We supply arms to builders of palletising and machine-tending cells, who fit them into their own machines next to people, without fences.
They now ask for a heavy-payload collaborative robot arm: six axes, floor-mounted, run from our existing control cabinet.

1. Volume: 500 a year, one build for all customers.
2. Payload: 35 kg at the tool face with the wrist centre 1831 mm from the base axis, and 50 kg (490 N) out to 1643 mm.
3. The wrist must hold 100 Nm across the tool axis and 60 Nm about it.
4. A clear 57 mm passage through forearm and wrist for the customer's hoses.
5. Existing grippers fit a 71 mm pilot, with eight M4 screws and one 4 mm dowel on a 64 mm circle. On the upper arm they need one air line, seven inputs and five outputs at 24 V.
6. It must stop by itself when any part of it runs into a person, and no single fault may defeat that (ISO 10218-1). Tool speed beside people: 750 mm/s.
7. Repeatability: ±0.05 mm.
8. The base turns at least 330°, the tool at least two full turns.
9. Customers' floor frames have four M16 anchors on a 300 mm square. Up to 200 mm high, nothing may stand outside a 420 mm square. Total mass: 420 kg at most.
10. The cabinet gives 200 V for motors, 90 V for brakes, 24 V and 5 V, about 1 kW on average. Its cables end in rectangular plugs of sizes 24B and 16B; air comes by G1/4.
11. Protection: IP54.
12. Works cost: under 24,000 dollars without the cabinet.
13. The maker has a general machine shop with sheet metal, welding, printing and assembly. Outside suppliers cover castings of every kind, forgings, plastics, rubber, extrusions, gears, drives and electronics.

**Design reasoning**

**What the shoulder has to lift**

I start with the reach, because it sizes everything below it. I put J2 75 mm in front of the base axis, make the lower arm 840 mm long, set the forearm's axis 215 mm above J3 and the wrist centre 890 mm out. Stretched, that is 75 + 840 + √(215² + 890²) = 1831 mm.

With 35 kg at the tool face, 90 mm beyond the wrist centre, the load asks 343 N × 1.846 m = 633 Nm of J2. My mass estimates for the links are 56 kg at 0.38 m, 34 kg at 0.94 m, 21 kg at 1.44 m and 5 kg at 1.76 m, which add about 905 Nm. The total is about 1540 Nm. With 50 kg at 1643 mm it is 1580 to 1680 Nm, the most with the lower arm level.

A counterweight would relieve J2. At 0.4 m behind the axis it would need about 230 kg to balance the links, and the 420 kg limit rules that out. So J2 gets torque: a 12 Nm motor through 160:1 gives 12 × 160 × 0.85 = 1632 Nm, and the cycloidal reducer is rated at 1600. It accelerates on its 4000 Nm peak.

J3 has its worst case with 50 kg and the wrist centre level with J3: 490 N × 1.006 m = 493 Nm, plus 200 to 240 Nm for the links. A 6.4 Nm motor through 140:1 gives 760 Nm.

J1's drive lifts no weight; it only turns inertia. I estimate 240 kg m² at full stretch, so the reducer's 1176 Nm gives about 4.9 rad/s². The tool needs 0.39 rad/s for 750 mm/s, which takes under a tenth of a second.

J2 and J3 have their motors on the joint axis, with the pinion running straight into three crank gears. That is short and cheap, but it fills the middle of the joint, so no cable can pass there. J1 is the opposite case: everything for the arm must go up through it. I take a hollow reducer there and set the motor to one side, with 24 teeth driving 84 round a fixed cable tube of 54 mm bore.

The lower arm stands on one side of the turret. A fork with two cheeks would be stiffer, but it needs a second bearing at each end and closes the space in which the elbow folds. A closed box section takes the twist of the one-sided layout. At mid-length it is about 188 × 81 mm with 7 mm walls, a section modulus near 140 cm³ with its rounded corners, so even the full 1.6 kNm gives only 11 MPa. Stiffness matters more than strength, so this arm is ductile iron. From the elbow outwards every kilogram costs J2 9 to 17 Nm, so elbow, forearm, wrist case and wrist head are aluminium A356.

**Feeling a touch**

The arm has to notice contact on any of its parts. I weigh a sensitive skin, a torque sensor in each of six joints, and one force sensor under the base. The skin covers large curved castings and gets damaged; six joint sensors mean six sets of machined flexures and wiring. The cost aim decides for one steel ring under everything.

The ring is 42CrMo4, 290 mm outside and 190 mm inside, with four T-shaped legs 36 mm wide. At 1.6 kNm, if two opposite legs take it all at 120 mm radius, each carries 6.7 kN, or 3.7 MPa over 36 × 50 mm. That is only 18 microstrain, so the gauges are semiconductor bridges with a gauge factor of 130. There are sixteen of them. Two separate boards read eight each, and each board opens its own stop channel.

The sheet skirt hangs from the plate above the ring and touches nothing below it, so that it carries no force past the sensor. The gap this leaves is open to dust, so the boards sit in their own sealed boxes.

**A 57 mm hole through the wrist**

The usual hollow wrist runs nested tube shafts down the forearm. With 57 mm clear inside, the tubes and their bearings would swell the whole forearm. Instead two slim motors lie in the forearm beside the passage, and the wrist is held from one side only. Each motor drives a 4:1 planetary gearhead and a hypoid pinion. One ring gear turns the head, 140:1 in all. The other turns a short shaft on the J5 axis, whose 21 bevel teeth drive 24 teeth cut on the tool flange itself, about 78:1 in all.

J6's drive also loads J5: 60 Nm about the tool axis puts 60 × 21/24, about 53 Nm, on it. With 100 Nm across the tool axis J5 needs about 153 Nm, and a hypoid set of 25:1 would give only 1.6 × 100 × 0.8 = 128. So I take 35:1, which could give 1.6 × 140 × 0.8 = 179 Nm, and rate it at 175. J6 could give 93 Nm, and I rate it at 75.

J4 turns a hollow spindle by a spur pair and a hypoid set. It also carries about 10 Nm from the one-sided wrist's own weight, so it needs up to √(100² + 60²) + 10 = 127 Nm. A set of 45:1 would give 115; with 60:1, 120:1 in all, it could give 1.6 × 120 × 0.8 = 154 Nm, and I rate it at 150. The price is speed: J4 turns at 245° a second and J5 at 235°.

Cutting the bevel wheel on the flange saves a joint and its runout. Shims set the mesh to 0.04 mm of backlash, about 3 arcminutes at the 42 mm pitch radius. J6's motor has to turn along whenever J5 moves, which the controller must handle.

**Cables**

The harness leaves the turret as one 22 mm hybrid cable through an M32 gland that points 15° down and 15° to the rear, so that the lower arm passes over it. It runs up the outside of the arm in two clamps, through a third beside the elbow, and ends in a block of sockets. It is exposed, but it can be changed without opening a joint. The four wrist leads roll in a U round the passage's liner, which takes J4's 200° each way.

**Making five hundred a year**

At this volume the links are sand castings. Dies would cost far more than patterns, and welded boxes would need as much machining plus stress relief. Sand asks for draft, 3 mm of stock on machined faces and openings that carry the cores. The base is cast iron, because weight there loads no joint. Floor and top plates are cut from S355 plate and milled. Brackets, skirts and the connector box are laser-cut and bent DC01. The hood, its band and two motor covers have curved or many-sided shapes that would cost much in bent sheet, so they are moulded in ABS, in shapes without undercuts; the hood's four side holes are drilled. Reducers, motors, gearheads and hypoid sets are bought.

The joints at the drives are screwed. At J3, twelve M8 on a 108 mm circle, at about 22 kN each and a friction of 0.15, grip 2.1 kNm against a 1.9 kNm peak. At eight of the eleven dowelled joints, a slot for one dowel or both keeps them from fighting each other or the pilot.

Assembly goes from the floor up: sensor and skirts; the J1 reducer built with turret and base; the lower arm with both reducers; the elbow; the forearm with its spindle; then the wrist, shimmed as a unit. The wrist leads go in before the liner, so changing one means pulling the liner. The skirts must come off to reach the floor anchors.

**Against the brief**

- Volume of 500: the processes chosen suit it; whether the shop can machine and assemble about two arms a working day is to be worked out.
- 35 kg at 1831 mm: not shown, since J2 has only about 4% in hand, on estimated masses, when the load sits at the tool face. With its centre 200 mm further out, J2 needs about 1610 Nm, just over its rating but within that of the larger reducer below. To be tested.
- 50 kg at 1643 mm: missed in some poses. By estimate J2 needs 1580 to 1680 Nm and is rated at 1600, so with the lower arm near level it can hold this load only for a short time, on its peak torque. J2 must get a larger reducer of 200:1, rated for the 12 × 200 × 0.85 = 2040 Nm that its motor then gives, and the turret's shoulder and the lower arm must grow to hold it. J3 needs up to 730 of its 760 Nm with the load's centre at the tool face, and passes its rating once that lies more than about 60 mm further out. So J3 must get a larger motor and reducer too. J4's two bearings stand only 41 mm apart and see about 11 kN each; their life is to be tested.
- Wrist moments: not shown yet, though by estimate the motors' torque is enough, also when both act together. J5 then needs about 153 of its 175 Nm, J4 up to 127 of its 150 and J6 60 of its 75. Whether the fine teeth of J4's and J5's hypoid sets carry this and lose no more than a fifth has to be worked out with their supplier and tested.
- Passage: met, 57 mm through liner, flange and sleeve.
- Gripper face, air and signals: met, with a 71 mm pilot, eight M4 and a 4 mm dowel on 64 mm; a 14-pole connector, for twelve signals and their supply, and an air union sit on the elbow.
- Contact stop: missed where two links close on a hand. Elsewhere two channels are there; contact forces are to be tested. Each channel must also tell a touch from the arm's own weight and inertia, and how it learns the arm's pose without sharing a fault with the other is still to be worked out. A hand squeezed between two links pushes both ways and cancels out at the base, so the controller must guard those gaps by motor current. That is one channel only, so pressure-sensitive pads with a contact in each stop channel must line the faces that can close on a hand; which faces those are has to be worked out through all poses, and how thick the pads must be depends on the arm's run-on, to be tested.
- 750 mm/s: the drives reach it, as J1 needs only 22 of its 180° a second. The controller holds the limit; that no single fault there can lift it has yet to be shown.
- ±0.05 mm: to be tested.
- Turning ranges: met, 370° and 900°. The last 24° of J3's range would meet the turret, and no end stops are fitted, so the controller must limit it. Its failure could crush someone there, so the pads must line that gap too, and J3 needs a fixed, buffered stop that halts drive and load short of the turret. Its place has to be worked out, since the angle at which the arm meets the turret changes with J2, and so have its seat and buffer: at 120 mm radius J3's present peak of 1.9 kNm alone presses on them with about 16 kN, and the moving load adds to that.
- Floor: met, M16 on 300 mm, about 374 mm over the skirt's screw heads. Mass: 380 kg as modelled; whether J2's larger reducer with its bigger castings, J3's larger drive, the pads and J3's stop stay within the 40 kg left is to be checked.
- Cabinet: 24B and 16B connectors, G1/4 air port and voltages met; 1 kW to be tested.
- IP54: to be tested. The elbow's window is open and the hood and motor covers have no gaskets, so the motors and plugs behind them must be ordered tight to IP54 themselves.
- Cost: not costed; parts and hours must be added up against the 24,000 dollars before release. The single sensor, sand castings, sheet brackets and bought drives serve it; the pads, J2's larger reducer and J3's larger drive add to it.

The model that follows still lacks the pads, J3's stop, J2's larger reducer and J3's larger drive. All four hold up its release: the pads protect people, the stop keeps the arm off the turret, and the reducer and the drive carry a load the brief asks for.

design.py (build123d, millimetres) builds the pieces and their assembly, and ends with product, the parts list, where each made piece names the folder of its shop programs. Part 1 of 5:

FILE: design.py
"""Six-axis collaborative arm on a force-sensing pedestal: 35 kg payload, 1831 mm reach, 57 mm hollow wrist."""

import math
from bisect import bisect
from dataclasses import dataclass, replace
from functools import cache
from itertools import accumulate

from build123d import *


# ---------------------------------------------------------------- skeleton
J2_FORWARD, J2_HEIGHT = 75, 650
LOWER_ARM, ELBOW_RISE, FOREARM, FLANGE_REACH = 840, 215, 890, 90
ARM_LEAN, FOREARM_PITCH = 27.5, 9.5
PASSAGE = 57  # clear bore through forearm and wrist
PLAY = 0.04  # comes off every pilot
LOOSE = 0.12  # the same on the large pilots of covers and plates
TIGHT, SNUG = 0.01, 0.02  # on every bearing journal, and off the seats of pressed outer rings
STOCK, DRAFT = 3, 1.5  # of the sand castings
LEAD = 0.8  # lead-in chamfer of seats
SHIM = 0.5  # as drawn: each shim is picked from 0.3 to 0.7 by measuring, to set a mesh or a preload, or to nip a stack of bearings by 0.05
NIP = 0.2  # stays open under a flange whose screws clamp a bearing
FLOAT = 0.5  # stays open behind the outer ring of a floating bearing
PIN_SLOT = 1  # by this the slot for a dowel is longer than wide

# ---------------------------------------------------------------- pedestal
FOOTPRINT, FOOT_CORNER, FOOT_BOLTS = 346, 22, 300  # anchor holes: 4 x M16 on a 300 square
FLOOR_PLATE, BRIM_D, BRIM_TOP, PILOT_TOP = 25, 300, 36, 39.5
NOTCH_W, NOTCH_DEPTH, NOTCH_AT = 22, 7, 96
SENSOR_D, SENSOR_BORE, SENSOR_TOP = 290, 190, 188
LEG_W, LEG_Z, BEAM_T, BEAM_SPAN, SLOT_H = 36, (72, 112), 16, 100, 16  # four T-shaped legs
TOP_PLATE_W, TOP_PLATE_Z = 360, (185.5, 225)
SKIRT_W, SKIRT_CORNER, SKIRT_Z, SHEET = 364, 24, (27, 222), 2
SKIRT_LAP, SKIRT_SCREW_Y, SKIRT_SCREW_Z = (116, 146), 131, (45, 156, 211)
GUARD_LONG, GUARD_SHORT, GUARD_IN, GUARD_SEAT, GUARD_SCREW = 280, 232, 145, 252, (156, 72)

# ---------------------------------------------------------------- base
BASE_W, BASE_CORNER, BASE_PAD = 343, 20, 66
BASE_Z, BASE_PARTING, BASE_FOOT_TOP, BASE_TOP, BASE_CEILING = TOP_PLATE_Z[1], 231, 246, 374, 343
CONE_R, CONE_FLAT, BASE_WALL = (170, 135), (137, 124), 12
LUG_R, LUG_Z, LUG_ARC = 154, (338, 366), 62
TUNNEL_W, TUNNEL_END, TUNNEL_ROOM, TUNNEL_ROUND = 212, 190, (172, 250, 358), 36
BATTERY_FACE, BATTERY_Z, BATTERY_PLATE, BATTERY_SCREW = 139, 301, (100, 76, 4), 41
BOX_W, BOX_H, BOX_DEPTH, BOX_Z, BOX_SHEET = 212, 148, 76.5, 302, 1.5
FOAM, FOAM_AT = (212, 18, 9), 161  # the strips that close the gap between the base's corner pads

# ---------------------------------------------------------------- turret, hood and band
TURRET_Z, TURRET_DECK, TURRET_RIM, BAND_Z, TUB_FLOOR, TUB_WALL = 442, 508, 514, 516, 478, 13
J2_FACE, J2_MOTOR_FACE = -98, -55
FRONT_Y, FRONT_Z, FRONT_LEAN = -198, 514, 1.2  # the flat on which the hood lies
WEB_X, WEB_T, WEB_END, WEB_TOP = -73, 15, 150, 628  # the hood's rear bracket
HARNESS_SEAT, HARNESS_DIP, HARNESS_SWING = (-79, 96, 548), 15, 15  # the gland points down and to the rear, so that the lower arm passes over its cable
HARNESS_BOSS = (42, 22)  # diameter, depth behind the seat
J1_MOTOR_ANGLE = 56.25
# rows: height, x from, x to, y from, y to, fullness of the four quarters
BOWL = [(439, -148, 145, -149, 145, 2), (456, -152, 149, -166, 152, 2), (484, -147, 153, -188, 164, (2.1, 2.1, 2.7, 2.3)),
        (514, -120, 157, -201, 176, (2.3, 2.8, 3.7, 3.2)), (565, -105, 158, -205, 178, (2.3, 4, 7, 3.6)), (645, -103, 158, -206, 178, (2.3, 4, 10, 3.6)),
        (775, -100, 158, -206, 178, (2.3, 4, 10, 3.6))]
SHOULDER = [(-240, 560), (-206, 560), (-192, 757, 108), (40, 757, 112)]  # its crown: y, z, corner radius
CHEEK = [(94, 514), (66, 537), (-50, 700), (-53, 800)]  # x, z
MOTOR_BOSS = [(452, -50, 34, -34, 34, 2.5), (484, -60, 70, -56, 56, 3.5), (500, -68, 83, -70, 70, 4.5), (511.5, -70, 86, -73, 73, 5)]
BAND_SCREWS = ((104, -130), (141, -14), (-26, 156))
HOOD_WALL, HOOD_GAP = 3, 0.2
# rows: x, y from, y to, bottom, top, fullness
HOOD_ROOF = [(-90, -211, 208, 400, 760, (5, 5.2, 2, 2)), (-30, -211, 208, 400, 784, (5, 4.6, 2, 2)), (40, -210, 208, 400, 795, (5, 3.6, 2, 2)),
             (120, -208, 208, 400, 799, (5, 3.3, 2, 2)), (225, -208, 208, 400, 795, (5, 3.2, 2, 2))]
# rows: height, x from, x to, y from, y to, fullness
HOOD_PLAN = [(490, -130, 208, -300, 200, (3.2, 4, 4, 2)), (600, -128, 205, -297, 197, (3.2, 4, 4, 2)), (690, -126, 202, -294, 194, (3.2, 4, 4, 2)),
             (760, -124, 191, -291, 186, (3.2, 4, 4, 2)), (815, -122, 168, -288, 174, (3.2, 4, 4, 2))]
HOOD_MIDDLE, HOOD_CREASE = (-30, -85), 16
SEAM = [(-260, 535, 0), (-160, 535, 25), (-96, 584, 15), (260, 584, 0)]  # between hood and band: y, z
HOOD_EDGE = [(-70, 722), (-51, 687), (-37, 644), (-10, 600), (44, 530)]  # x, z
HOOD_SCREWS, HOOD_REAR_SCREWS = ((-8, 624), (24, 574)), ((74, 610), (122, 610))
BAND_START, BAND_END = 93, -52

# ---------------------------------------------------------------- lower arm (z along it, y to its back)
ARM_PARTING, ARM_WALL = 174, 7
SHOULDER_BOSS, ELBOW_BOSS = (250, -134), (190, -112)  # diameter, face
# rows: z, y from, y to, inner face, outer face (both toward -x), fullness of the outer corners
ARM_ROWS = [(0, -111, 113, 156, 232, 2.9), (60, -96, 133, 157, 236, 3.2), (130, -65, 153, 158, 239, 3.8), (250, -25, 171, 158, 241, 4.5), (400, -8, 180, 158, 239, 4.5),
            (520, -10, 170, 152, 230, 4.5), (640, -34, 143, 140, 214, 4.5), (740, -64, 114, 127, 198, 4), (840, -85, 85, 121, 190, 3.4)]
ARM_OPENINGS, OPENING_D = [(70, 252), (85, 437), (57, 618)], 56
ARM_PADS = [(131, 334, -151, -6), (128, 545, -142, 14)]  # y, z, x, turn
ARM_EYE, ARM_LUG = (12, 158, -147), (128, -104)
ARM_CLAMPS = [(120, 92, -248), (104, 708, -230)]  # y, z, x of the pads on the outer side

# ---------------------------------------------------------------- elbow (y to the back of the forearm, z toward its axis)
ELBOW_W, ELBOW_WALL, HUB_D, J3_FACE, J3_MOTOR_FACE = 126, 10, 204, -84, -52
ELBOW_SIDE = [(-288, 236), (-288, -99, 246), (92, -99, 91), (92, 92, 91), (-34, 92, 30), (-103, 124, 30), (-103, 236)]
ELBOW_CAVITY = [(-276, 94, 10), (-250, 30, 150), (-180, -50, 150), (-112, -78, 10), (-108, 94, 10)]
J3_POCKET = [(-160, -80, 78), (77, -80, 76), (77, 77, 76), (-160, 77, 72)]
ELBOW_WINDOW = (84, 80, -72, 168)  # width, top, bottom, distance of its sill from J3
BARREL_D, BARREL_Y = (178, 188), (-292, -100)
SWITCH_PAD = (104, -230, -136, 317)  # width, front, rear, top
BUTTON_AT, LAMP_AT = (-30, -162), (12, -162)
J4_TILT, J4_MOTOR_Y, J4_SEAT = 35, -200, 86
J4_HEXAGON = [(-84, -60), (0, -76), (72, -46)]  # one half of the faceted cover's rim
J4_FACETS = [(166, [(-66, -46), (0, -60), (60, -44)]), (210, [(-48, -45), (0, -49), (49, -45)])]
J4_CAP, COVER_WALL, J4_WELLS = (90, 89, 253), 2.5, ((-71, -49), (-71, 49), (2, -63), (2, 63))
J3_COVER_SEAT, J3_DOME = 42, (200, -15, 174)  # radius, middle, crown
# rows: x, y from, y to, z from, z to, fullness
J3_COVER = [(30, -152, 70, -73, 69, (2.7, 2.5, 2.3, 2.7)), (105, -142, 67, -71, 67, (2.9, 2.5, 2.3, 2.9)), (184, -132, 64, -69, 65, (3, 2.5, 2.3, 3))]
J3_EARS = ((-50, -88), (84, 4), (-14, 84))
BRACKET_HOLES, FLANK_HOLE, HUB_HOLE = ((33, -34), (33, -7)), (-268, 126), -67
GUIDE_PATH, GUIDE_Z = [(-40, -212), (-40, -290), (-69, -290)], (44, 74)
GUIDE_SLANT, GUIDE_LEG, GUIDE_PLATE, GUIDE_CLAMP = 135, 76, 116, (44, -85)  # the leg that carries the clamp
TRAY_AT, TRAY_SLOPE, TRAY_SIZE = (-208, -33), 38, (82, 80, 34)
DISTRIBUTOR, DISTRIBUTOR_AT, DISTRIBUTOR_INLET = (72, 60, 44), (-6, -148, 18), (20, 28)  # the harness ends in this block of sockets

# ---------------------------------------------------------------- forearm (the same axes, about its own centre line)
FOREARM_Y, FOREARM_WALL = (-328, -704), 5
# rows: distance from J3, x from, x to, z from, z to, fullness, x of the highest line
FOREARM_ROWS = [(325, -74, 73, -73, 73, 2, 0), (370, -80, 71, -71, 71, (2, 2.2, 2.2, 2), -3), (440, -100, 68, -69, 69, (2, 2.9, 2.9, 2), -14),
                (520, -117, 63, -69, 69, (2.1, 4.8, 4.8, 2.1), -34), (600, -122.5, 60, -69, 69, (2.15, 7, 7, 2.15), -46), (707, -124, 58, -69, 69, (2.15, 7.5, 7.5, 2.15), -48)]
MOUTH_FLAT, MOUTH_R, FUNNEL, GROMMET_D = -30, 51, (500, 514, 560), 70
SCOOP = [(90, -614), (8, -632, 40), (-17, -672, 90), (-26, -720), (90, -720)]  # x, y
MOTOR_POCKET, PLATE_BOSS = (-112, -45, 126), 8
CHIN, CHIN_HOLES = (52, 56, -72, -670), ((-72, -688), (-72, -666))  # the pad under the forearm's end: width, length, x, y
BELLY, BELLY_Z = [(-90, -596), (6, -596), (6, -368), (-48, -368)], -70
BELLY_CORD, BELLY_GROOVE = 3, (3.5, 4, 2.3)  # the groove's middle from the hand hole, width, depth
BELLY_OPENING = [(-56, -496, 10), (-11, -496, 10), (-11, -386, 10), (-35, -386, 10)]

# ---------------------------------------------------------------- wrist (about the wrist centre)
WRIST_IN, WRIST_OUT, WRIST_FACE, WRIST_R, WRIST_END, WRIST_FLANGE = -54, -102, -97, 74, 178, 8
WRIST_NECK = [(20, 70, 0), (78, 51, 90), (172, 62, 0)]  # y, half height, radius
HEAD_AF, HEAD_CORNER, HEAD_Y, HEAD_DISC, HEAD_BOSS = 104, 24, (-70, -38, -14), (118, -53.3, -44), (89, -29)
HEAD_PILOT = (88, -56.5)  # diameter, end

# ---------------------------------------------------------------- standard parts
# thread: pitch, clearance hole, counterbore, head diameter, key
METRIC = {3: (0.5, 3.4, 6.2, 5.5, 2.5), 4: (0.7, 4.5, 8, 7, 3), 5: (0.8, 5.5, 9.5, 8.5, 4), 6: (1, 6.6, 11, 10, 5), 8: (1.25, 9, 14.5, 13, 6),
          10: (1.5, 11, 17.5, 16, 8), 12: (1.75, 13.5, 20, 18, 10), 16: (2, 17.5, 26, 24, 14)}
HEADS = {"Cap": "ISO4762", "Button": "ISO7380", "Sunk": "ISO10642", "Set": "ISO4026"}
CORD, GROOVE_W, GROOVE_DEPTH = 2, 2.7, 1.5  # O-rings
WASHER, CARRIER_WASHER = (6.4, 12, 1.6), (8.4, 16, 1.6)  # M6 and M8
CLINCH = (6.4, 8.7, 2)  # M5: hole, body, height
BOARD, BOARD_HOLES, BOARD_X, BOARD_Z = (124, 58, 1.6), (114, 48), 78, 90  # the boards come off with the rear skirt
BOARD_BOX, BOARD_BOX_WALL, BOARD_BOX_SCREWS, BOARD_SPACER = (150, 76, 26), 3, (138, 64), 8  # a sealed box round each
GAUGE_PLUGS, BUS_PLUG, GAUGE_R, LUG_T = [(13 * k - 45.5, -22) for k in range(8)], (-20, 21), (110, 130), 1
# cable glands, all of 1.5 pitch: thread, its length, across flats, height
HARNESS_GLAND, BUS_GLAND, GAUGE_GLAND = (32, 12, 36, 34), (12, 6, 15, 17), (16, 6, 20, 18)
BOX_SPACERS = ((95, 42), (-95, 42), (-95, -42), (95, -42))
SOCKETS = ((140, 130, 112), (113, 103, 86))  # rectangular connectors of sizes 24B and 16B: length, holes, cut-out
SOCKET_H, SOCKET_HOLES, SOCKET_DEPTH, SOCKET_Z = 43, 32, 28, 30
CONDUIT_D, CLAMP, CLAMP_SCREWS = 22, (52, 32, 30), 38


@dataclass(frozen=True)
class Motor:
    """An AC servo motor with brake and absolute encoder; z along its shaft, 0 at its mounting face."""
    name: str
    square: float
    length: float
    flange: float
    pilot: float
    spigot: float
    bolt_circle: float
    screw: int
    shaft: float
    collar: float
    reach: float
    key: tuple  # width, height over the shaft
    end_screw: int
    socket: float
    grams: tuple  # stator, rotor, brake, encoder


# the four frame sizes
LARGE_MOTOR = Motor("AC servo motor 200 V 2.7 kW 12 Nm with shaft seal, 90 V brake and absolute encoder", 130, 228, 12, 110, 5, 145, 8, 24, 8, 46, (8, 3), 8, 20, (7400, 2600, 2000, 400))
ELBOW_MOTOR = Motor("AC servo motor 200 V 1.5 kW 6.4 Nm with shaft seal, 90 V brake and absolute encoder", 100, 198, 10, 80, 4, 115, 6, 16, 5, 30, (5, 2), 5, 18, (3800, 1400, 1100, 300))
ROLL_MOTOR = Motor("AC servo motor 200 V 0.5 kW 1.6 Nm, flat, with shaft seal, 90 V brake and absolute encoder", 80, 124, 8, 50, 3, 90, 5, 11, 9.5, 20, (4, 1.5), 4, 0, (1400, 450, 450, 150))
WRIST_MOTOR = Motor("AC servo motor 200 V 0.5 kW 1.6 Nm, slim, with shaft seal, 90 V brake and absolute encoder", 60, 160, 6, 40, 3, 70, 4, 9, 5, 20, (3, 1.2), 3, 0, (1100, 350, 350, 120))


@dataclass(frozen=True)
class Reducer:
    """A cycloidal reducer whose carrier stands and whose case turns; z = 0 at the carrier's face, the case toward -z."""
    name: str
    carrier: float
    bore: float
    carrier_bolts: float
    nose: float
    flange: float
    flange_z: tuple
    case_bolts: float
    body: float
    end: float
    module: float
    teeth: tuple  # pinion, crank gear
    pins: int
    grams: tuple  # case, carrier, one crank


J2_REDUCER = Reducer("cycloidal reducer size 160, 1600 Nm, 40 pins", 184, 46, 150, 204, 250, (-20, -40), 226, 200, -81, 1.25, (17, 68), 40, (7600, 11000, 700))
J3_REDUCER = Reducer("cycloidal reducer size 80, 784 Nm, 40 pins", 130, 34, 108, 152, 190, (-16, -32), 172, 152, -59, 1, (18, 63), 40, (3800, 4500, 330))
CRANK_FACE, RECESS = 10, 4
J1_RATIO, J1_CARRIER, J1_CASE, J1_SPIGOT, J1_SLEEVE = 36.75, 200, ((252, 377), (274, 408)), 210, (80, 66)
J1_TEETH, J1_MODULE, J1_GEAR_Z, TUBE_D, TUBE_RING_Z = (24, 84), 2, (462, 480), 60, 360
J4_TEETH, J4_MODULE, J4_HYPOID, J4_MOTOR_AT = (22, 44), 1, 60, (1, 120)
GEARHEAD_RATIO, GEARHEAD_LENGTH, J5_HYPOID, J6_HYPOID = 4, 34, 35, 17  # the hypoid sets have 2 to 70 and 3 to 51 teeth
HYPOID_OFFSET, HYPOID_X, HYPOID_BAND, HYPOID_HEAD = 31, (-77, -80.5), (42, 54.5), 15  # the pinions' axes, the wheels' teeth and the pinions' diameter
BEVEL_TEETH, BEVEL_MODULE, BEVEL_FACE, BEVEL_BACKLASH = (21, 24), 3.5, 7.5, 0.02
BACKLASH = 0.06
# bearings and lip seals: bore, outside, width
J1_BEARING, J4_BEARING, J5_BEARING, J6_BEARING = (80, 100, 10), (100, 125, 13), (110, 126, 8), (80, 96, 8)
J1_BALLS = 5.5  # they alone keep that bearing's floating outer ring in place
J4_PINION_BEARING, PINION_BEARING, BEVEL_BEARING, BEVEL_CUP = (17, 40, 12), (15, 35, 11), (40, 62, 15), (52, 12)
J1_SEAL, J4_SEAL, J4_REAR_SEAL, J5_SEAL, J6_SEAL, J6_REAR_SEAL = (60, 75, 8), (105, 130, 12), (120, 150, 12), (114, 122, 4), (71, 80, 4), (61, 69, 4)
J4_BEARING_Y, J4_CHAMBER, LINER_Y = (292, 251), (146, 180), (95, 514)  # distances from J3, but for the chamber's first value, its diameter
J5_BEARING_X, J6_BEARING_Y, J6_REAR_SEAL_Y = -59, 68, -17.5
BEVEL_BACK, BEVEL_SPACER, J6_GEAR_BACK = -49, 2.5, -95  # along J5
TOOL_PILOT, TOOL_BOLTS, RETAINER = 71, 64, (102, 24, 82)  # tool face: 71 h7 pilot, 8 x M4 and a dowel on a 64 circle


# ================================================================ frames
WAYS = {"+X": ((1, 0, 0), (0, 1, 0)), "-X": ((-1, 0, 0), (0, 1, 0)), "+Y": ((0, 1, 0), (1, 0, 0)), "-Y": ((0, -1, 0), (1, 0, 0)),
        "+Z": ((0, 0, 1), (1, 0, 0)), "-Z": ((0, 0, -1), (1, 0, 0))}


def facing(way, x=0, y=0, z=0):
    """A frame at x, y, z whose own z points along that axis."""
    return Plane((x, y, z), x_dir=WAYS[way][1], z_dir=WAYS[way][0]).location


def up(z):
    return Pos(0, 0, z)


FLIP = Rot(180, 0, 0)
GROUND = Location()
ARM = Pos(0, -J2_FORWARD, J2_HEIGHT) * Rot(-ARM_LEAN, 0, 0)
ELBOW = ARM * up(LOWER_ARM) * Rot(ARM_LEAN - FOREARM_PITCH, 0, 0)
FORE = ELBOW * up(ELBOW_RISE)
WRIST = FORE * Pos(0, -FOREARM, 0)
J4_SIDE = Pos(0, J4_MOTOR_Y, ELBOW_RISE) * Rot(0, 90 + J4_TILT, 0)  # in the elbow; z along the J4 motor
J1_MOTOR = Rot(0, 0, J1_MOTOR_ANGLE) * Pos(J1_MODULE * sum(J1_TEETH) / 2, 0)
FRONT = Pos(0, FRONT_Y, FRONT_Z) * Rot(-FRONT_LEAN, 0, 0) * facing("-Y")
WEB = Pos(WEB_X, 0, FRONT_Z) * Rot(0, FRONT_LEAN, 0) * facing("-X")
HARNESS_AT = Pos(*HARNESS_SEAT) * Rot(0, 0, -HARNESS_SWING) * Rot(0, -HARNESS_DIP, 0) * facing("-X")


# ================================================================ sketches and bodies
def polar(r, angle):
    return r * math.cos(math.radians(angle)), r * math.sin(math.radians(angle))


def circle_of(d, count, start=0):
    return tuple(polar(d / 2, start + 360 * k / count) for k in range(count))


def corners(w, h, x=0, y=0):
    return tuple((x + i * w / 2, y + j * h / 2) for i, j in ((1, 1), (-1, 1), (-1, -1), (1, -1)))


def oblong(w, h, r=0, x=0, y=0):
    return [(*p, r) for p in corners(w, h, x, y)]


def octagon(w, h, c, r=0):
    a, b = w / 2, h / 2
    return [(x, y, r) for x, y in ((a, b - c), (a - c, b), (c - a, b), (-a, b - c), (-a, c - b), (c - a, -b), (a - c, -b), (a, c - b))]


def sketch(points, at=GROUND):
    """A face from corners (x, y) or (x, y, radius)."""
    spots, ends, edges = [Vector(p[0], p[1]) for p in points], [], []
    for k, point in enumerate(points):
        here, radius = spots[k], point[2] if len(point) > 2 else 0
        a, b = (spots[k - 1] - here).normalized(), (spots[(k + 1) % len(spots)] - here).normalized()
        half = math.radians(a.get_angle(b)) / 2
        run = radius / math.tan(half) if radius else 0
        ends.append((here + a * run, here + (a + b).normalized() * (radius / math.sin(half) - radius) if radius else None, here + b * run))
    for before, (start, middle, end) in zip(ends[-1:] + ends, ends):
        if (start - before[2]).length > 1e-6:
            edges.append(Edge.make_line(before[2], start))
        if middle is not None:
            edges.append(Edge.make_three_point_arc(start, middle, end))
    face = Face(Wire(edges))
    return (face if face.normal_at().Z > 0 else -face).moved(at)


def prism(points, z0, z1, at=GROUND, taper=0):
    """The sketch drawn out from z0 to z1; with taper it narrows on the way."""
    face, way = sketch(points, up(z0)), (0, 0, z1 - z0)
    return (Solid.extrude_taper(face if z1 > z0 else -face, way, taper) if taper else Solid.extrude(face, way)).moved(at)


def rod(d, z0, z1, at=GROUND, taper=0):
    """A cylinder from z0 to z1; with taper it narrows on the way."""
    end = d / 2 - abs(z1 - z0) * math.tan(math.radians(taper))
    return spun([(0, z0), (d / 2, z0), (end, z1), (0, z1)], at)


def spun(points, at=GROUND):
    """The section (r, z) turned about z."""
    return Solid.revolve(sketch(points, facing("-Y")), 360, Axis.Z).moved(at)


def section(points):
    return sketch(points, facing("-Y"))


def behind(at, z=0):
    """All that lies below height z of that frame."""
    return prism(oblong(1600, 1600), z - 800, z, at)


@cache
def quarter(n):
    """Evenly spaced points on a quarter of |u|^n + |v|^n = 1."""
    fine = [(1, 0), *((math.cos(t) ** (2 / n), math.sin(t) ** (2 / n)) for t in (k * math.pi / 800 for k in range(1, 400))), (0, 1)]
    run = [0, *accumulate(math.dist(a, b) for a, b in zip(fine, fine[1:]))]
    spots = [(bisect(run, s) - 1, s) for s in (run[-1] * k / 8 for k in range(1, 8))]
    between = [tuple(p + (q - p) * (s - run[i]) / (run[i + 1] - run[i]) for p, q in zip(fine[i], fine[i + 1])) for i, s in spots]
    return [fine[0], *between, fine[-1]], run[-1] / 8


def girth(row, lean):
    """The closed outline of one row: four quarters that lean in from the middle height by the draft."""
    t, u0, u1, v0, v1, cu, cv, *full = row
    edges = []
    for (u, v), n in zip(((u1, v1), (u0, v1), (u0, v0), (u1, v0)), full):
        a, b, (unit, step) = u - cu, v - cv, quarter(n)
        slant = math.copysign(min(lean * abs(b), 0.5 * abs(a)), a)
        points = [Vector(cu + (a - slant * q) * p, cv + b * q, t) for p, q in unit]
        edges.append(Edge.make_spline(points, [Vector(-slant, b, 0) * step, Vector(slant - a, 0, 0) * step], parameters=list(range(9)), scale=False))
    return Wire(edges)


def even(rows, count):
    """Rows at even steps, on curves that pass through the given ones and never overshoot them."""
    steps = [math.hypot(b[0] - a[0], max(abs(v - u) for u, v in zip(a[1:5], b[1:5]))) for a, b in zip(rows, rows[1:])]
    rates = [[(v - u) / h for u, v in zip(a, b)] for a, b, h in zip(rows, rows[1:], steps)]
    slopes = [rates[0], *([2 * p * q / (p + q) if p * q > 0 else 0 for p, q in zip(a, b)] for a, b in zip(rates, rates[1:])), rates[-1]]
    out = []
    for i in range(count):
        s, k = i * sum(steps) / (count - 1), 0
        while k < len(steps) - 1 and s > steps[k]:
            s, k = s - steps[k], k + 1
        t, h = s / steps[k], steps[k]
        out.append([(1 + 2 * t) * (1 - t) ** 2 * a + t * (1 - t) ** 2 * h * p + t * t * (3 - 2 * t) * b + t * t * (t - 1) * h * q
                    for a, b, p, q in zip(rows[k], rows[k + 1], slopes[k], slopes[k + 1])])
    return out


def flowing(rows, at=GROUND, middle=(None, None), wall=0, draft=0, count=9):
    """A smooth body along z of the frame, through rows (z, x from, x to, y from, y to, fullness); with wall, the room inside it."""
    rows = [(t, u0 + wall, u1 - wall, v0 + wall, v1 - wall, own[0] if own else (u0 + u1) / 2 if middle[0] is None else middle[0],
             (v0 + v1) / 2 if middle[1] is None else middle[1], *(n if isinstance(n, tuple) else (n,) * 4)) for t, u0, u1, v0, v1, n, *own in rows]
    return Solid.make_loft([girth(row, math.tan(math.radians(draft))) for row in even(rows, count)]).moved(at)


def inset(points, by):
    """The corners of an anticlockwise outline, moved inward."""
    out = []
    for k, point in enumerate(points):
        here = Vector(*point[:2])
        a, b = (here - Vector(*points[k - 1][:2])).normalized(), (Vector(*points[(k + 1) % len(points)][:2]) - here).normalized()
        moved = here + Vector(-a.Y - b.Y, a.X + b.X) * (by / (1 + a.dot(b)))
        radius = point[2] if len(point) > 2 else 0
        out.append((moved.X, moved.Y, radius and max(radius - math.copysign(1, a.cross(b).Z) * by, 0.5)))
    return out


def strip(points, t, radius, z0, z1, at=GROUND):
    """Sheet whose outer face follows the points, anticlockwise, bent to that inside radius."""
    spots, inner = [Vector(*p) for p in points], []
    ways = [(b - a).normalized() for a, b in zip(spots, spots[1:])]
    turns = [0, *(math.copysign(1, a.cross(b).Z) for a, b in zip(ways, ways[1:])), 0]
    for spot, a, b, turn in zip(spots, ways[:1] + ways, ways + ways[-1:], turns):
        moved = spot + Vector(-a.Y - b.Y, a.X + b.X) * (t / (1 + a.dot(b)))
        inner.append((moved.X, moved.Y, turn and radius + t * (turn < 0)))
    return prism([(*p, turn and radius + t * (turn > 0)) for p, turn in zip(points, turns)] + inner[::-1], z0, z1, at)


# ================================================================ machined features
@dataclass(frozen=True)
class Cut:
    """What a tool takes away along -z of a frame: from `over` above its origin to `depth` below it."""
    name: str
    at: Location
    kind: str  # mill, fit, drill, spot, tap, ream, sink, groove
    d: float = 0
    depth: float = 0
    over: float = 0
    points: tuple = ((0, 0),)
    outline: tuple = ()
    island: float | tuple = 0
    lead: float = 0
    through: bool = False
    fine: float = 0  # the pitch of a fine thread

    @property
    def pitch(self):
        return self.fine or METRIC[self.d][0]

    @property
    def pilot(self):
        """Diameter and depth of the hole drilled for a thread."""
        return round(round((self.d - self.pitch + 0.01) / 0.05) * 0.05, 2), self.depth + (0 if self.through else 2 * self.pitch)

    def solids(self):
        r, top = self.d / 2, self.over
        if self.outline:
            tool = prism(self.outline, -self.depth, top)
        elif self.kind == "sink":
            tool = spun([(0, -r), (r, 0), (0, 0)])
        elif self.kind == "tap" and not self.through:
            core, deep = self.pilot
            tool = spun([(0, -deep - 0.3 * core), (core / 2, -deep), (core / 2, -self.depth), (r, -self.depth), (r, top), (0, top)])
        elif self.lead:
            tool = spun([(0, -self.depth), (r, -self.depth), (r, -self.lead), (r + self.lead, 0), (0, 0)])
        else:
            tool = rod(self.d, -self.depth, top)
        if self.island:
            tool = tool - (prism if isinstance(self.island, tuple) else rod)(self.island, -self.depth - 1, top + 1)
        return [tool.moved(self.at * Pos(*p)) for p in self.points]


def machine(cuts):
    """Takes the cuts from the part that is being built: faces and bores first, then the holes."""
    for cut in cuts:
        if cut.kind in ("mill", "fit", "groove"):
            add(cut.solids(), mode=Mode.SUBTRACT)
    if holes := [solid for cut in cuts if cut.kind not in ("mill", "fit", "groove") for solid in cut.solids()]:
        add(holes, mode=Mode.SUBTRACT)


def faced(name, at, over, d=0, outline=(), **more):
    return Cut(name, at, "mill", d, 0, over, outline=tuple(outline), **more)


def seat(name, at, d, depth, lead=LEAD, **more):
    return Cut(name, at, "fit", d, depth, lead=lead, **more)


def bored(name, at, d, depth, over=0, **more):
    return Cut(name, at, "mill", d, depth, over, **more)


def pocket(name, at, outline, depth, over=0):
    return Cut(name, at, "mill", 0, depth, over, outline=tuple(outline))


def turned_over(points):
    return tuple((x, -y) for x, y in points)


@dataclass(frozen=True, eq=False)
class Screws:
    """A pattern of screws. `at` lies on the tapped face, z toward the heads; `grip` is the way from there to under the heads."""
    name: str
    body: str
    at: Location
    points: tuple
    size: int
    grip: float
    length: float
    head: str = "Cap"

    @property
    def piece(self):
        return f"{self.head} screw M{self.size}x{self.length}"

    @property
    def places(self):
        return [self.at * Pos(*p, self.grip) for p in self.points]

    def holes(self, frame, sunk=0, spot=0, start=0, behind=False):
        """Clearance holes in the piece that stands at `frame`, down to `start` over the tapped face, with counterbores `sunk` deep."""
        at, (_, clear, wide, *_) = frame.inverse() * self.at, METRIC[self.size]
        if behind:
            cuts = [Cut(self.name, at * up(start) * FLIP, "drill", clear, self.grip - start + 0.5, 0.5, turned_over(self.points), through=True)]
        else:
            cuts = [Cut(self.name, at * up(self.grip), "drill", clear, self.grip - start + 0.5, 0.5, self.points, through=True)]
        if self.head == "Sunk":
            cuts.append(Cut(self.name, at * up(self.grip), "sink", 2.24 * self.size + 0.04, points=self.points))
        return ([Cut(self.name, at * up(self.grip), "spot", spot or wide, 0, sunk, self.points)] if sunk else []) + cuts

    def tapped(self, frame, through=0, over=0.5, behind=False):
        at = frame.inverse() * self.at
        if behind:
            return [Cut(self.name, at * up(-through) * FLIP, "tap", self.size, through + 0.5, over, turned_over(self.points), through=True)]
        return [Cut(self.name, at, "tap", self.size, through or math.ceil(self.length - self.grip + 1.6 * METRIC[self.size][0]), over, self.points, through=bool(through))]


@dataclass(frozen=True, eq=False)
class Dowels:
    """Dowel pins that stand half in each piece; `at` lies on the face that they are pressed into."""
    name: str
    body: str
    at: Location
    points: tuple
    d: float
    length: float
    pressed: float
    slots: int = 0  # so many only clock the upper piece: they stand in slots that point at the other dowel, or at the pilot's axis

    @property
    def piece(self):
        return f"Dowel {self.d}x{self.length}"

    @property
    def places(self):
        return [self.at * Pos(*p, -self.pressed) for p in self.points]

    def below(self, frame):
        return [Cut(self.name, frame.inverse() * self.at, "ream", self.d, self.pressed + 1.5, 0.5, self.points)]

    def above(self, frame, start=0, through=0):
        at, depth, points = frame.inverse() * self.at * up(start) * FLIP, through or self.length - self.pressed - start + 1.5, turned_over(self.points)
        reamed, wide = points[:len(points) - self.slots], self.d + PLAY
        (x0, y0), slot = reamed[0] if reamed else (0, 0), oblong(wide + PIN_SLOT, wide, wide / 2 - 0.01)
        holes = [Cut(self.name, at, "ream", self.d + 0.02, depth, 0.5, reamed, through=bool(through))] if reamed else []
        return holes + [pocket(f"{self.name}, dowel slot", at * Pos(x, y) * Rot(0, 0, math.degrees(math.atan2(y - y0, x - x0))), slot, depth) for x, y in points[len(reamed):]]


@dataclass(frozen=True)
class Turned:
    """A turned shape from z = start: steps (diameter, up to z) or (diameter, end diameter, up to z), with its corners broken."""
    start: float
    outside: tuple
    inside: tuple = ()
    grooves: tuple = ()  # diameter, from, to
    edge: float = 0.5
    reliefs: tuple = ()  # the same, in the bore
    thread: tuple = ()  # diameter, pitch, from, to

    def chain(self, steps):
        points, z = [], self.start
        for *ds, end in steps:
            points += [p for p in ((ds[0] / 2, z), (ds[-1] / 2, end)) if p not in points[-1:]]
            z = end
        return points

    def outline(self):
        """The outer and the inner contour, (r, z) from start to end."""
        outer, inner = self.chain(self.outside), self.chain(self.inside or ((0, self.outside[-1][-1]),))
        loop, out = outer + inner[::-1], ([], [])
        for k, here in enumerate(loop):
            a, b = Vector(*here) - Vector(*loop[k - 1]), Vector(*loop[(k + 1) % len(loop)]) - Vector(*here)
            c = min(self.edge, 0.4 * a.length, 0.4 * b.length)
            square = here[0] > 0 and a.normalized().cross(b.normalized()).Z > 0.999
            out[k >= len(outer)].extend([tuple(Vector(*here) + way.normalized() * c)[:2] for way in (-a, b)] if square else [here])
        return out[0], out[1][::-1]


def turn(shape):
    """Adds the turned shape to the part that is being built."""
    outer, inner = shape.outline()
    revolve(section(outer + inner[::-1]), Axis.Z)
    for d, z0, z1 in shape.grooves:
        revolve(section([(d / 2, z0), (300, z0), (300, z1), (d / 2, z1)]), Axis.Z, mode=Mode.SUBTRACT)
    for d, z0, z1 in shape.reliefs:
        add(rod(d, z0, z1), mode=Mode.SUBTRACT)


@dataclass(frozen=True)
class Spur:
    blank: Turned
    module: float
    teeth: int
    face: tuple
    keyway: tuple = ()  # width, out to, from, to
    ground: tuple = ()


def tooth_gaps(module, teeth, z0, z1):
    """The room round the 20 degree involute teeth of a wheel, as a hob leaves it; a tooth stands on +x."""
    pitch, alpha = module * teeth / 2, math.radians(20)
    root, tip, base = pitch - 1.25 * module, pitch + 1.1 * module, pitch * math.cos(alpha)

    def half_gap(r):
        phi = math.acos(min(base / r, 1))
        return (math.pi * module / 2 + BACKLASH) / (2 * pitch) - (math.tan(alpha) - alpha) + math.tan(phi) - phi

    foot, edges = max(root + 0.4 * module, base), []
    flank = [(root, half_gap(foot) - 0.18 * module / root), *((r, half_gap(r)) for r in (foot, (foot + tip) / 2, tip))]
    sides = [[Vector(*polar(r, (k + 0.5) * 360 / teeth + way * math.degrees(a)), z0) for r, a in flank] for k in range(teeth) for way in (-1, 1)]
    for k, side in enumerate(sides):
        edges += [Edge.make_line(sides[k - 1][k % 2 - 1], side[k % 2 - 1]), Edge.make_line(*side[:2]), Edge.make_three_point_arc(*side[1:])]
    return Solid.extrude(Face(Wire.make_circle(tip + module, Plane.XY.offset(z0)), [Wire(edges)]), (0, 0, z1 - z0))


def meshing(teeth, pinion_angle, toward):
    """The turn of a wheel that lies that way from its pinion."""
    return toward + 180 + (180 - teeth[0] * (pinion_angle - toward)) / teeth[1]


@dataclass(frozen=True)
class Bevel:
    """A straight bevel gear whose apex is the origin; it lies toward -z, and a tooth stands on +x."""
    teeth: int
    mate: int

    @property
    def cone(self):
        return math.atan2(self.teeth, self.mate)

    @property
    def inner(self):
        return 1 - BEVEL_FACE / (BEVEL_MODULE / 2 * math.hypot(self.teeth, self.mate))

    def spot(self, height, across=0, scale=1):
        """A point of the back cone, so high over the pitch cone."""
        r, z = BEVEL_MODULE * self.teeth / 2 + height * math.cos(self.cone), -BEVEL_MODULE * self.mate / 2 + height * math.sin(self.cone)
        return Vector(r, across, z) * scale

    def flank(self):
        """One side of a gap on the back cone, (across, height) from the root up: a round root, then the involute."""
        pitch, alpha, m = BEVEL_MODULE * self.teeth / 2 / math.cos(self.cone), math.radians(20), BEVEL_MODULE
        points = []
        for height in (-0.8 * m + 0.45 * m * k for k in range(5)):
            r = pitch + height
            phi = math.acos(min(pitch * math.cos(alpha) / r, 1))
            half = (math.pi * m / 2 + BEVEL_BACKLASH) / (2 * pitch) - (math.tan(alpha) - alpha) + math.tan(phi) - phi
            points.append((r * math.sin(half), r * math.cos(half) - pitch))
        round_ = points[0][0] - 0.02 * m
        return [(round_ * math.sin(a), -1.35 * m + round_ * (1 - math.cos(a))) for a in map(math.radians, (0, 28, 56))] + points + [(points[-1][0] + 0.2 * m, 1.3 * m)]

    def gaps(self):
        side = self.flank()
        wires = [Wire([Edge.make_spline(line := [self.spot(h, w, s) for w, h in [(-w, h) for w, h in side[:0:-1]] + side]), Edge.make_line(line[-1], line[0])]) for s in (self.inner - 0.12, 1.12)]
        gap = Solid.make_loft(wires, True)
        return [gap.moved(Rot(0, 0, (k + 0.5) * 360 / self.teeth)) for k in range(self.teeth)]

    def steps(self):
        """The blank's outside over the teeth, from the heel to the toe."""
        heel, toe = self.spot(BEVEL_MODULE), self.spot(BEVEL_MODULE, 0, self.inner)
        return (round(2 * heel.X, 2), round(heel.Z, 2)), (round(2 * heel.X, 2), round(2 * toe.X, 2), round(toe.Z, 2))


# ================================================================ castings as they leave the sand: the outside, and the room that the core leaves
def base_cone(wall, z0, z1):
    def at(pair, z):
        return pair[0] - wall + (pair[1] - pair[0]) * (z - BASE_PARTING) / (BASE_TOP - BASE_PARTING)

    low, high = at(CONE_FLAT, z0 - 1), at(CONE_FLAT, z1 + 1)
    flats = prism([(-low, z0 - 1), (low, z0 - 1), (high, z1 + 1), (-high, z1 + 1)], -200, 200, facing("-Y"))
    return spun([(0, z0), (at(CONE_R, z0), z0), (at(CONE_R, z1), z1, 5), (0, z1)]) & flats


@cache
def base_outside():
    top, pad, tip = BASE_TOP + STOCK, BASE_W / 2 - BASE_PAD, LUG_R / math.cos(math.radians(LUG_ARC / 4))
    corner = [(pad, pad, 12), (BASE_W / 2, pad, 0), *octagon(BASE_W, BASE_W, BASE_CORNER, 6)[:2], (pad, BASE_W / 2, 0)]
    lug = [(*polar(r, a - 90), round_) for r, a, round_ in ((110, -LUG_ARC / 2 - 14, 0), (LUG_R, -LUG_ARC / 2, 8), (tip, -LUG_ARC / 4, LUG_R - 30),
                                                           (tip, LUG_ARC / 4, LUG_R - 30), (LUG_R, LUG_ARC / 2, 8), (110, LUG_ARC / 2 + 14, 0))]
    foot, roof = TUNNEL_W / 2 - 2, TUNNEL_W / 2 - 6
    tunnel = [(-foot, BASE_PARTING), (foot, BASE_PARTING), (roof, BASE_TOP - 2, TUNNEL_ROUND), (-roof, BASE_TOP - 2, TUNNEL_ROUND)]
    with BuildPart() as base:
        extrude(sketch(octagon(BASE_W, BASE_W, BASE_CORNER, 6), up(BASE_PARTING)), BASE_FOOT_TOP - BASE_PARTING, taper=DRAFT)
        add([prism(corner, BASE_PARTING, BASE_Z - STOCK, Rot(0, 0, turn), DRAFT) for turn in range(0, 360, 90)])
        add(base_cone(0, BASE_PARTING + 4, top))
        fillet(base.edges(Select.NEW), 5)
        add(prism(tunnel, -TUNNEL_END + 6, -50, facing("-Y")))
        add(prism(oblong(TUNNEL_W, 24, 8, 0, TUNNEL_END - 6.5), BASE_PARTING, BASE_TOP - 0.5, taper=DRAFT))
        add(prism(lug, *LUG_Z, taper=DRAFT))
        fillet(base.edges(Select.NEW), 4)
        add(prism(oblong(60, BATTERY_PLATE[0] + 8, 6, BATTERY_FACE - 25.5), BASE_FOOT_TOP - 2, BATTERY_Z + BATTERY_PLATE[1] / 2 + 2, taper=DRAFT))
        add([rod(26, BASE_FOOT_TOP - 2, GUARD_SEAT + 2, Pos(x, y), 4) for x, y in corners(2 * GUARD_SCREW[0], 2 * GUARD_SCREW[1])])
    return base.part


@cache
def base_room():
    wide, floor, roof = TUNNEL_ROOM
    with BuildPart() as room:
        add(base_cone(BASE_WALL, BASE_Z - 12, BASE_CEILING - STOCK))
        add(prism(oblong(wide - 8, BASE_CEILING - 10 - floor, 12, 0, (BASE_CEILING - 6 + floor) / 2), -150, -60, facing("-Y")))
        add(prism(oblong(wide, roof - floor, 14, 0, (roof + floor) / 2), -TUNNEL_END - 12, -140, facing("-Y")))
    return room.part


@cache
def turret_outside():
    """The bowl with its open tub, the shoulder housing and its cheek, the J1 gear housing and the motor's boss."""
    rim, deck = TURRET_RIM, TURRET_DECK + STOCK
    with BuildPart() as tub:
        add(flowing(BOWL[1:], middle=(0, 0), wall=TUB_WALL + 2, count=20))
        add(prism([(J2_MOTOR_FACE + 7, TUB_FLOOR, 6), (300, TUB_FLOOR), (300, 750), (J2_MOTOR_FACE + 2, 750)], -300, 300, facing("-Y")), mode=Mode.INTERSECT)
        add(behind(FRONT, -TUB_WALL), mode=Mode.INTERSECT)
        add(spun([(0, 460), (106, 460), (102, deck, 5), (0, deck)]), mode=Mode.SUBTRACT)
        add([rod(32, 460, rim + 8, Pos(*p), DRAFT) for p in BAND_SCREWS], mode=Mode.SUBTRACT)
    web = [(20, 490), (WEB_END - 22, 490), (WEB_END, rim), (WEB_END - 4, WEB_TOP, 20), (20, WEB_TOP)]
    with BuildPart() as turret:
        add(flowing(BOWL, middle=(0, 0), count=22))
        add(behind(FRONT), mode=Mode.INTERSECT)
        add(prism([(CHEEK[0][0], rim), *CHEEK[1:], (300, 800), (300, rim)], -300, 300, facing("-Y")), mode=Mode.SUBTRACT)
        add(prism([*SHOULDER, (44, rim), (300, rim), (300, 800), (-240, 800)], -200, 200, facing("+X")), mode=Mode.SUBTRACT)
        add(tub.part, mode=Mode.SUBTRACT)
        add(flowing(MOTOR_BOSS, J1_MOTOR, count=7))
        fillet(turret.edges(Select.NEW).filter_by(lambda e: e.center().Z < 505 and math.hypot(e.center().X, e.center().Y) > 148), 5)
        add([rod(18, rim - 2, BAND_Z + 2, Pos(*p), 4) for p in BAND_SCREWS])
        add(spun([(0, 430), (87, 430), (85, 478, 5), (0, 478)]), mode=Mode.SUBTRACT)
        add(((prism(web, -90, -40, facing("+X")) & behind(WEB)) + rod(HARNESS_BOSS[0], -HARNESS_BOSS[1], 2, HARNESS_AT)) & behind(Pos(2 * WEB_X + WEB_T, 0, 0) * Rot(0, 0, 180) * WEB))
    return turret.part


def arm_loft(rows, wall, count):
    return flowing([(*row[:5], (row[5], row[5], 8, 8)) for row in rows], Rot(0, 0, 90), (None, ARM_PARTING), wall, DRAFT + 0.5, count)


def arm_end(row, way):
    """Rows that close the arm round a joint."""
    z, y0, y1, inner, outer, full = row
    r, y = (y1 - y0) / 2, (y0 + y1) / 2
    return [(z + way * r * math.sin(a), y - r * math.cos(a), y + r * math.cos(a), inner + (ARM_PARTING - inner) * 0.5 * math.sin(a) ** 10,
             ARM_PARTING + (outer - ARM_PARTING) * (1 - 0.97 * math.sin(a) ** full) ** (1 / full), full) for a in map(math.radians, (15, 30, 45, 58, 70, 78, 84))]


@cache
def arm_outside():
    reach, top = ARM_LUG
    lug = [(*polar(r, a), round_) for r, a, round_ in ((88, -122, 0), (reach, -122, 8), (reach + 4, -106, 100), (reach + 4, -82, 100), (reach, -66, 8), (88, -66, 0))]
    with BuildPart() as arm:
        add(arm_loft(arm_end(ARM_ROWS[0], -1)[::-1] + ARM_ROWS + arm_end(ARM_ROWS[-1], 1), 0, 44))
        for (d, face), z, spigot, floor in ((SHOULDER_BOSS, 0, J2_REDUCER.body, -199), (ELBOW_BOSS, LOWER_ARM, J3_REDUCER.body, -162)):
            add(spun([(0, -ARM_PARTING - 14), (d / 2 - 24, -ARM_PARTING - 14), (d / 2 + 1, -ARM_PARTING - 1.5, 2), (d / 2 - 0.5, face + STOCK), (0, face + STOCK)], facing("+X", z=z)))
            add(spun([(0, floor), (spigot / 2 - STOCK - 2.5, floor, 4), (spigot / 2 - STOCK, face + 9), (0, face + 9)], facing("+X", z=z)), mode=Mode.SUBTRACT)
        add(prism(lug, -150, top, facing("+X", z=LOWER_ARM), 4))
        add([prism(oblong(26, 84, 6), -166, x + 2, facing("+X", 0, y, z) * Rot(0, 0, turn), 6) for y, z, x, turn in ARM_PADS])
        fillet(arm.edges(Select.NEW), 3)
        add(prism(oblong(50, 52, 12), -166, ARM_EYE[2] + 2, facing("+X", 0, *ARM_EYE[:2]) * Rot(0, 0, -8), 12))
        fillet(arm.edges(Select.NEW), 4)
        add([prism(oblong(64, 44, 10), ARM_PARTING - 2, -x, facing("-X", 0, y, z), 4) for y, z, x in ARM_CLAMPS])
        fillet(arm.edges(Select.NEW), 2)
    return arm.part


@cache
def arm_room():
    with BuildPart() as room:
        add(arm_loft(ARM_ROWS[1:], ARM_WALL, 18))
        add([rod(d + 6, -300, 0, facing("+X", z=z)) for (d, _), z in ((SHOULDER_BOSS, 0), (ELBOW_BOSS, LOWER_ARM))], mode=Mode.SUBTRACT)
        add(rod(50, -ARM_PARTING - 2, -100, facing("+X", 0, *ARM_EYE[:2])), mode=Mode.SUBTRACT)
        add([rod(OPENING_D, -ARM_PARTING, -110, facing("+X", 0, y, z)) for y, z in ARM_OPENINGS])
    return room.part


def ridged(w, h, r, y):
    """An oblong whose sides along x rise to the parting in their middle, for draft."""
    a, b, c, d = oblong(w, h, r, 0, y)
    return [a, (0, a[1] + w / 60), b, c, (0, c[1] - w / 60), d]


def half_hexagon(half):
    return half + [(x, -y) for x, y in half[::-1]]

@cache
def elbow_outside():
    wide, front, rear, top = SWITCH_PAD
    half, nose, tail = ELBOW_W / 2, -BARREL_Y[0], -BARREL_Y[1]
    with BuildPart() as flanks:
        extrude(sketch(ELBOW_SIDE, facing("+X")), half, taper=DRAFT)
        fillet(flanks.faces().sort_by(Axis.X)[-1].edges().filter_by(lambda e: e.center().Z < ELBOW_SIDE[0][1] - 8), 10)
        mirror(about=Plane.YZ)
    with BuildPart() as boss:
        loft([sketch([(*p[:2], r) for p in inset(half_hexagon(J4_HEXAGON), -grow)], Pos(x, 0, 0) * J4_SIDE * up(J4_SEAT + 2)) for x, grow, r in ((0, 5, 8), (-130, 9, 12))], ruled=True)
        add(behind(facing("-X", 4)), mode=Mode.INTERSECT)
    with BuildPart() as pad:
        loft([sketch(ridged(wide + grow, rear - front + grow * 1.4, 10 + grow / 2, (front + rear) / 2 - grow * 0.3), up(z)) for z, grow in ((268, 36), (top + STOCK + 1, 0))], ruled=True)
        add(prism(ridged(160, 200, 0, top + 0.5 - 100), 0, 300, facing("-Y")), mode=Mode.INTERSECT)
    with BuildPart() as elbow:
        add(flanks.part)
        add(spun([(0, tail - 8), (BARREL_D[1] / 2, tail - 8), (BARREL_D[1] / 2, 230, 200), (BARREL_D[0] / 2 - 0.6, nose + 8), (0, nose + 8)], facing("-Y", z=ELBOW_RISE))
            & prism(ridged(200, nose - tail + 4, 0, -(nose + tail) / 2), 100, 330))
        add(spun([(0, 30), (HUB_D / 2 - 22, 30), (HUB_D / 2, 56, 6), (HUB_D / 2 - 1, STOCK - J3_FACE), (0, STOCK - J3_FACE)], facing("-X")))
        fillet(elbow.edges(Select.NEW), 5)
        add([pad.part, boss.part])
        fillet(elbow.edges(Select.NEW), 5)
        add(prism(inset(half_hexagon(J4_HEXAGON), -3), J4_SEAT + 2.1, 200, J4_SIDE, -3), mode=Mode.SUBTRACT)
        add(prism([(J3_COVER_SEAT + 2, 130), (J3_COVER_SEAT + 2, -6, 8), (half + 4, -34), (half + 4, 130)], -110, 97), mode=Mode.SUBTRACT)
        add(prism(oblong(34, 38, 5, -204, 20), 50, half + 4, facing("+X"), 8))
        fillet(elbow.edges(Select.NEW), 2)
    return elbow.part


@cache
def elbow_room():
    wide, top, bottom, sill = ELBOW_WINDOW
    with BuildPart() as room:
        add(prism(ELBOW_CAVITY, -wide / 2, ELBOW_W / 2 - ELBOW_WALL, facing("+X")))
        add(prism(inset(half_hexagon(J4_HEXAGON), -11), J4_SEAT - 12, 200, J4_SIDE), mode=Mode.SUBTRACT)
        add(prism(oblong(wide, top - bottom, 6, 0, (top + bottom) / 2), sill, 310, facing("-Y")))
        add(prism(J3_POCKET, J3_MOTOR_FACE + STOCK, ELBOW_W / 2 + 8, facing("+X")))
        add(spun([(0, 80), (76, 80), (76, 166), (J4_CHAMBER[0] / 2, 170), (J4_CHAMBER[0] / 2, 234), (66, 235), (56, 244), (56, 310), (0, 310)], facing("-Y", z=ELBOW_RISE)))
        add(prism([(34, -112, 8), (-40, -112, 8), (-40, -164, 8), (16, -164, 8), (34, -140, 8)], 60, ELBOW_RISE - 52))
    return room.part


@cache
def forearm_outside():
    rib = [(-14, -323), (-12, -376, 11), (12, -376, 11), (14, -323)]
    with BuildPart() as forearm:
        add(flowing(FOREARM_ROWS, facing("-Y"), draft=DRAFT, count=14))
        add(prism([(*p, 12) for p in BELLY], -40, BELLY_Z - 2, taper=DRAFT))
        add(prism(oblong(*CHIN[:2], 8, *CHIN[2:]), -64, BELLY_Z - 2, taper=8))
        add([prism(rib, 58, 75, Rot(0, turn, 0), 8) for turn in (0, 90, 180)])
    return forearm.part


@cache
def forearm_room():
    x0, x1, high = MOTOR_POCKET
    wall, throat, bell = FUNNEL
    axis = facing("-Y")
    with BuildPart() as mouth:
        add(spun([(0, throat - 4), (33, throat - 4), (33, throat), (MOUTH_R, bell, 60), (MOUTH_R, 730), (0, 730)], axis))
        add(prism([(MOUTH_FLAT, -740), (99, -740), (99, -400), (-36, -400), (-36, -bell), (MOUTH_FLAT, -bell - 50, 200)], -99, 99), mode=Mode.INTERSECT)
        add(prism(SCOOP, -90, 90))
    with BuildPart() as room:
        add(flowing(FOREARM_ROWS[:5], axis, wall=FOREARM_WALL + 0.5, draft=DRAFT, count=10))
        add(prism(oblong(300, wall - 356, 0, 0, -(wall + 356) / 2), -57, 90), mode=Mode.INTERSECT)
        add([rod(92, 310, 360, axis), rod(GROMMET_D, wall - 5, throat - 2, axis), mouth.part])
        loft([sketch(oblong(w, h, r, x1 - w / 2), axis * up(t)) for t, w, h, r in (
            (wall - 14, 58, 104, 24), (528, x1 - x0 - 2, high - 8, 24), (562, x1 - x0, high, 20), (644, x1 - x0, high, 8), (730, x1 - x0, high, 8))], ruled=True)
    return room.part


def joint_outline():
    """The face where wrist, motor plate and forearm meet."""
    outer, middle = FOREARM_ROWS[-1][1], (WRIST_IN + WRIST_OUT) / 2
    return [(MOUTH_FLAT, 62, 3), (MOUTH_FLAT - 14, 67, 20), (middle, 68, 200), (outer, 67, 18), (outer, -67, 18), (middle, -68, 200), (MOUTH_FLAT - 14, -67, 20), (MOUTH_FLAT, -62, 3)]


@cache
def wrist_outside():
    middle, face = (WRIST_IN + WRIST_OUT) / 2, WRIST_END - WRIST_FLANGE
    neck = [(y, -z, r) for y, z, r in WRIST_NECK] + WRIST_NECK[::-1]
    with BuildPart() as half:
        extrude(sketch(neck, facing("+X", middle)), WRIST_IN - middle, taper=DRAFT + 0.5)
        fillet(half.faces().sort_by(Axis.X)[-1].edges().filter_by(lambda e: 25 < e.center().Y < 168), 8)
        mirror(about=Plane.YZ.offset(middle))
    with BuildPart() as case:
        add(half.part)
        add(spun([(0, WRIST_FACE - 2), (WRIST_R, WRIST_FACE - 2), (WRIST_R + 0.8, middle), (WRIST_R, WRIST_IN + 2, 4), (0, WRIST_IN + 2)], facing("+X")))
        add(prism(joint_outline(), face - 5, WRIST_END + 4, facing("+Y")) & prism([(-128, face - 1.6), (middle, face - 3), (-28, face - 1.6), (-28, WRIST_END + 1.6), (middle, WRIST_END + 3), (-128, WRIST_END + 1.6)], -80, 80))
        fillet(case.edges(Select.NEW), 3)
        add(spun([(0, -110), (60, -110), (58, middle), (59, -45), (0, -45)], facing("+X")), mode=Mode.SUBTRACT)
    return case.part


def head_section(across, corner):
    a = across / 2
    return [(a + 0.7, 0), (a, a - corner, 4), (a - corner, a, 4), (corner - a, a, 4), (-a, a - corner, 4),
            (-a - 0.7, 0), (-a, corner - a, 4), (corner - a, -a, 4), (a - corner, -a, 4), (a, corner - a, 4)]


@cache
def head_outside():
    front, shoulder, rear = HEAD_Y
    (disc, seat, face), (boss, crown) = HEAD_DISC, HEAD_BOSS
    with BuildPart() as head:
        extrude(sketch(head_section(HEAD_AF - 0.7, HEAD_CORNER), facing("+Y", y=front - 2 * STOCK)), shoulder - front + 2 * STOCK)
        loft([sketch(head_section(HEAD_AF - 0.7, HEAD_CORNER), facing("+Y", y=shoulder)), sketch(head_section(80, 22), facing("+Y", y=rear + STOCK))], ruled=True)
        add(prism([(front - 2, 60), (front - 3.5, 0), (front - 2, -60), (rear + 1, -60), (rear + 2.5, 0), (rear + 1, 60)], -60, 60, facing("+X")), mode=Mode.INTERSECT)
        add(spun([(0, seat - 8), (disc / 2, seat - 8), (disc / 2, face), (boss / 2 + 0.5, face + 2), (boss / 2, crown + 1), (0, crown + 1)], facing("+X"))
            & prism([(seat - 5, -70), (crown - 1.4, -70), (crown, 0), (crown - 1.4, 70), (seat - 5, 70), (seat - 6.8, 0)], -80, 80, facing("-Y")))
    return head.part


# ================================================================ mouldings: the skin, and with a wall the room inside it
@cache
def hood_skin(wall=0):
    out = HOOD_WALL + HOOD_GAP - wall
    with BuildPart() as skin:
        add(flowing(HOOD_ROOF, facing("+X"), (0, 480), wall, DRAFT, 7))
        add(flowing(HOOD_PLAN, middle=HOOD_MIDDLE, wall=wall, count=7), mode=Mode.INTERSECT)
        add(behind(FRONT, out), mode=Mode.INTERSECT)
        add(behind(WEB, out), mode=Mode.INTERSECT)
        fillet(skin.edges().filter_by(lambda e: (e @ 0.5).Z > 680 and ((e @ 0.5).X > 100 or (e @ 0.5).Y > 185)), HOOD_CREASE - wall)
    return skin.part


@cache
def hood_below():
    """What lies under the hood's rim."""
    with BuildPart() as below:
        add(prism([(-260, 440), *SEAM, (260, 440)], -200, 260, facing("+X")))
        add(prism([(-200, 500), (-200, HOOD_EDGE[0][1]), *HOOD_EDGE, (HOOD_EDGE[-1][0] + 20, 500)], 110, 250, facing("-Y")))
        add(prism([(-203, 510), (-195, 759, 106), (42, 759, 110), (50, 510)], -190, J2_MOTOR_FACE + 8, facing("+X")))
    return below.part


@cache
def band_skin(wall=0):
    (_, x0, x1, y0, y1, full) = HOOD_PLAN[1]
    rows = [(BAND_Z + wall, x0, x1 - 3, y0 + 3, y1 - 3, full), (610, x0 - 2, x1 - 0.5, y0 + 0.5, y1 - 0.5, full)]
    with BuildPart() as skin:
        add(flowing(rows, middle=HOOD_MIDDLE, wall=wall, count=2))
        add(behind(Pos(0, FRONT_Y - 1.5, FRONT_Z) * Rot(DRAFT, 0, 0) * facing("-Y"), -wall), mode=Mode.INTERSECT)
    return skin.part


@cache
def band_beyond():
    """What lies over the band's rim, past its ends and in the opening of its floor."""
    opening = [(BAND_START, -260), (BAND_START, -112, 10), (126, -84, 30), (124, 10, 20), (162, 44, 10), (154, 120, 20), (54, 183, 10), (26, 178, 6), (-2, 138, 8), (BAND_END, 138, 4),
               (BAND_END, 260), (-200, 260), (-200, -260)]
    with BuildPart() as beyond:
        add(prism([(-260, 700), *((y, z - 1, r) for y, z, r in SEAM), (260, 700)], -210, 260, facing("+X")))
        add(prism(opening, BAND_Z - 2, 620, taper=-1))
    return beyond.part


@cache
def j3_cover_skin(wall=0):
    radius, middle, crown = J3_DOME
    with BuildPart() as skin:
        add(flowing(J3_COVER, facing("+X"), (-10, 0), wall, count=4))
        with Locations(Pos(crown - radius, middle) * Rot(0, 0, 180)):
            Sphere(radius - wall, mode=Mode.INTERSECT)
        fillet(skin.faces().filter_by(GeomType.SPHERE).edges(), 12 - wall)
    return skin.part


@cache
def j4_cover_skin(wall=0):
    wide, deep, top = J4_CAP
    levels = [(J4_SEAT, J4_HEXAGON), *J4_FACETS]
    with BuildPart() as skin:
        loft([sketch(inset(half_hexagon(half), wall), up(z - wall * (z > J4_FACETS[0][0]))) for z, half in levels], ruled=True)
        add(prism(oblong(wide - 2 * wall, deep - 2 * wall, 18 - wall, 1), J4_FACETS[-1][0] - 22, top - wall, taper=3))
        fillet(skin.faces().sort_by(Axis.Z)[-1].edges(), 8 - wall)
    return skin.part


# ================================================================ the axes' own frames
J1_AXIS = up(BASE_TOP - RECESS)
J2_AXIS = facing("+X", J2_FACE + RECESS, -J2_FORWARD, J2_HEIGHT)
J2_CASE = ARM * facing("+X", J2_FACE + RECESS)
J3_AXIS = ELBOW * facing("+X", J3_FACE + RECESS)
J3_CASE = ARM * facing("+X", J3_FACE + RECESS, 0, LOWER_ARM)
J4_AXIS = FORE * facing("-Y")
J5_AXIS = WRIST * facing("+X")
J6_AXIS = WRIST * facing("+Y")
J4_CASE = ELBOW * J4_SIDE
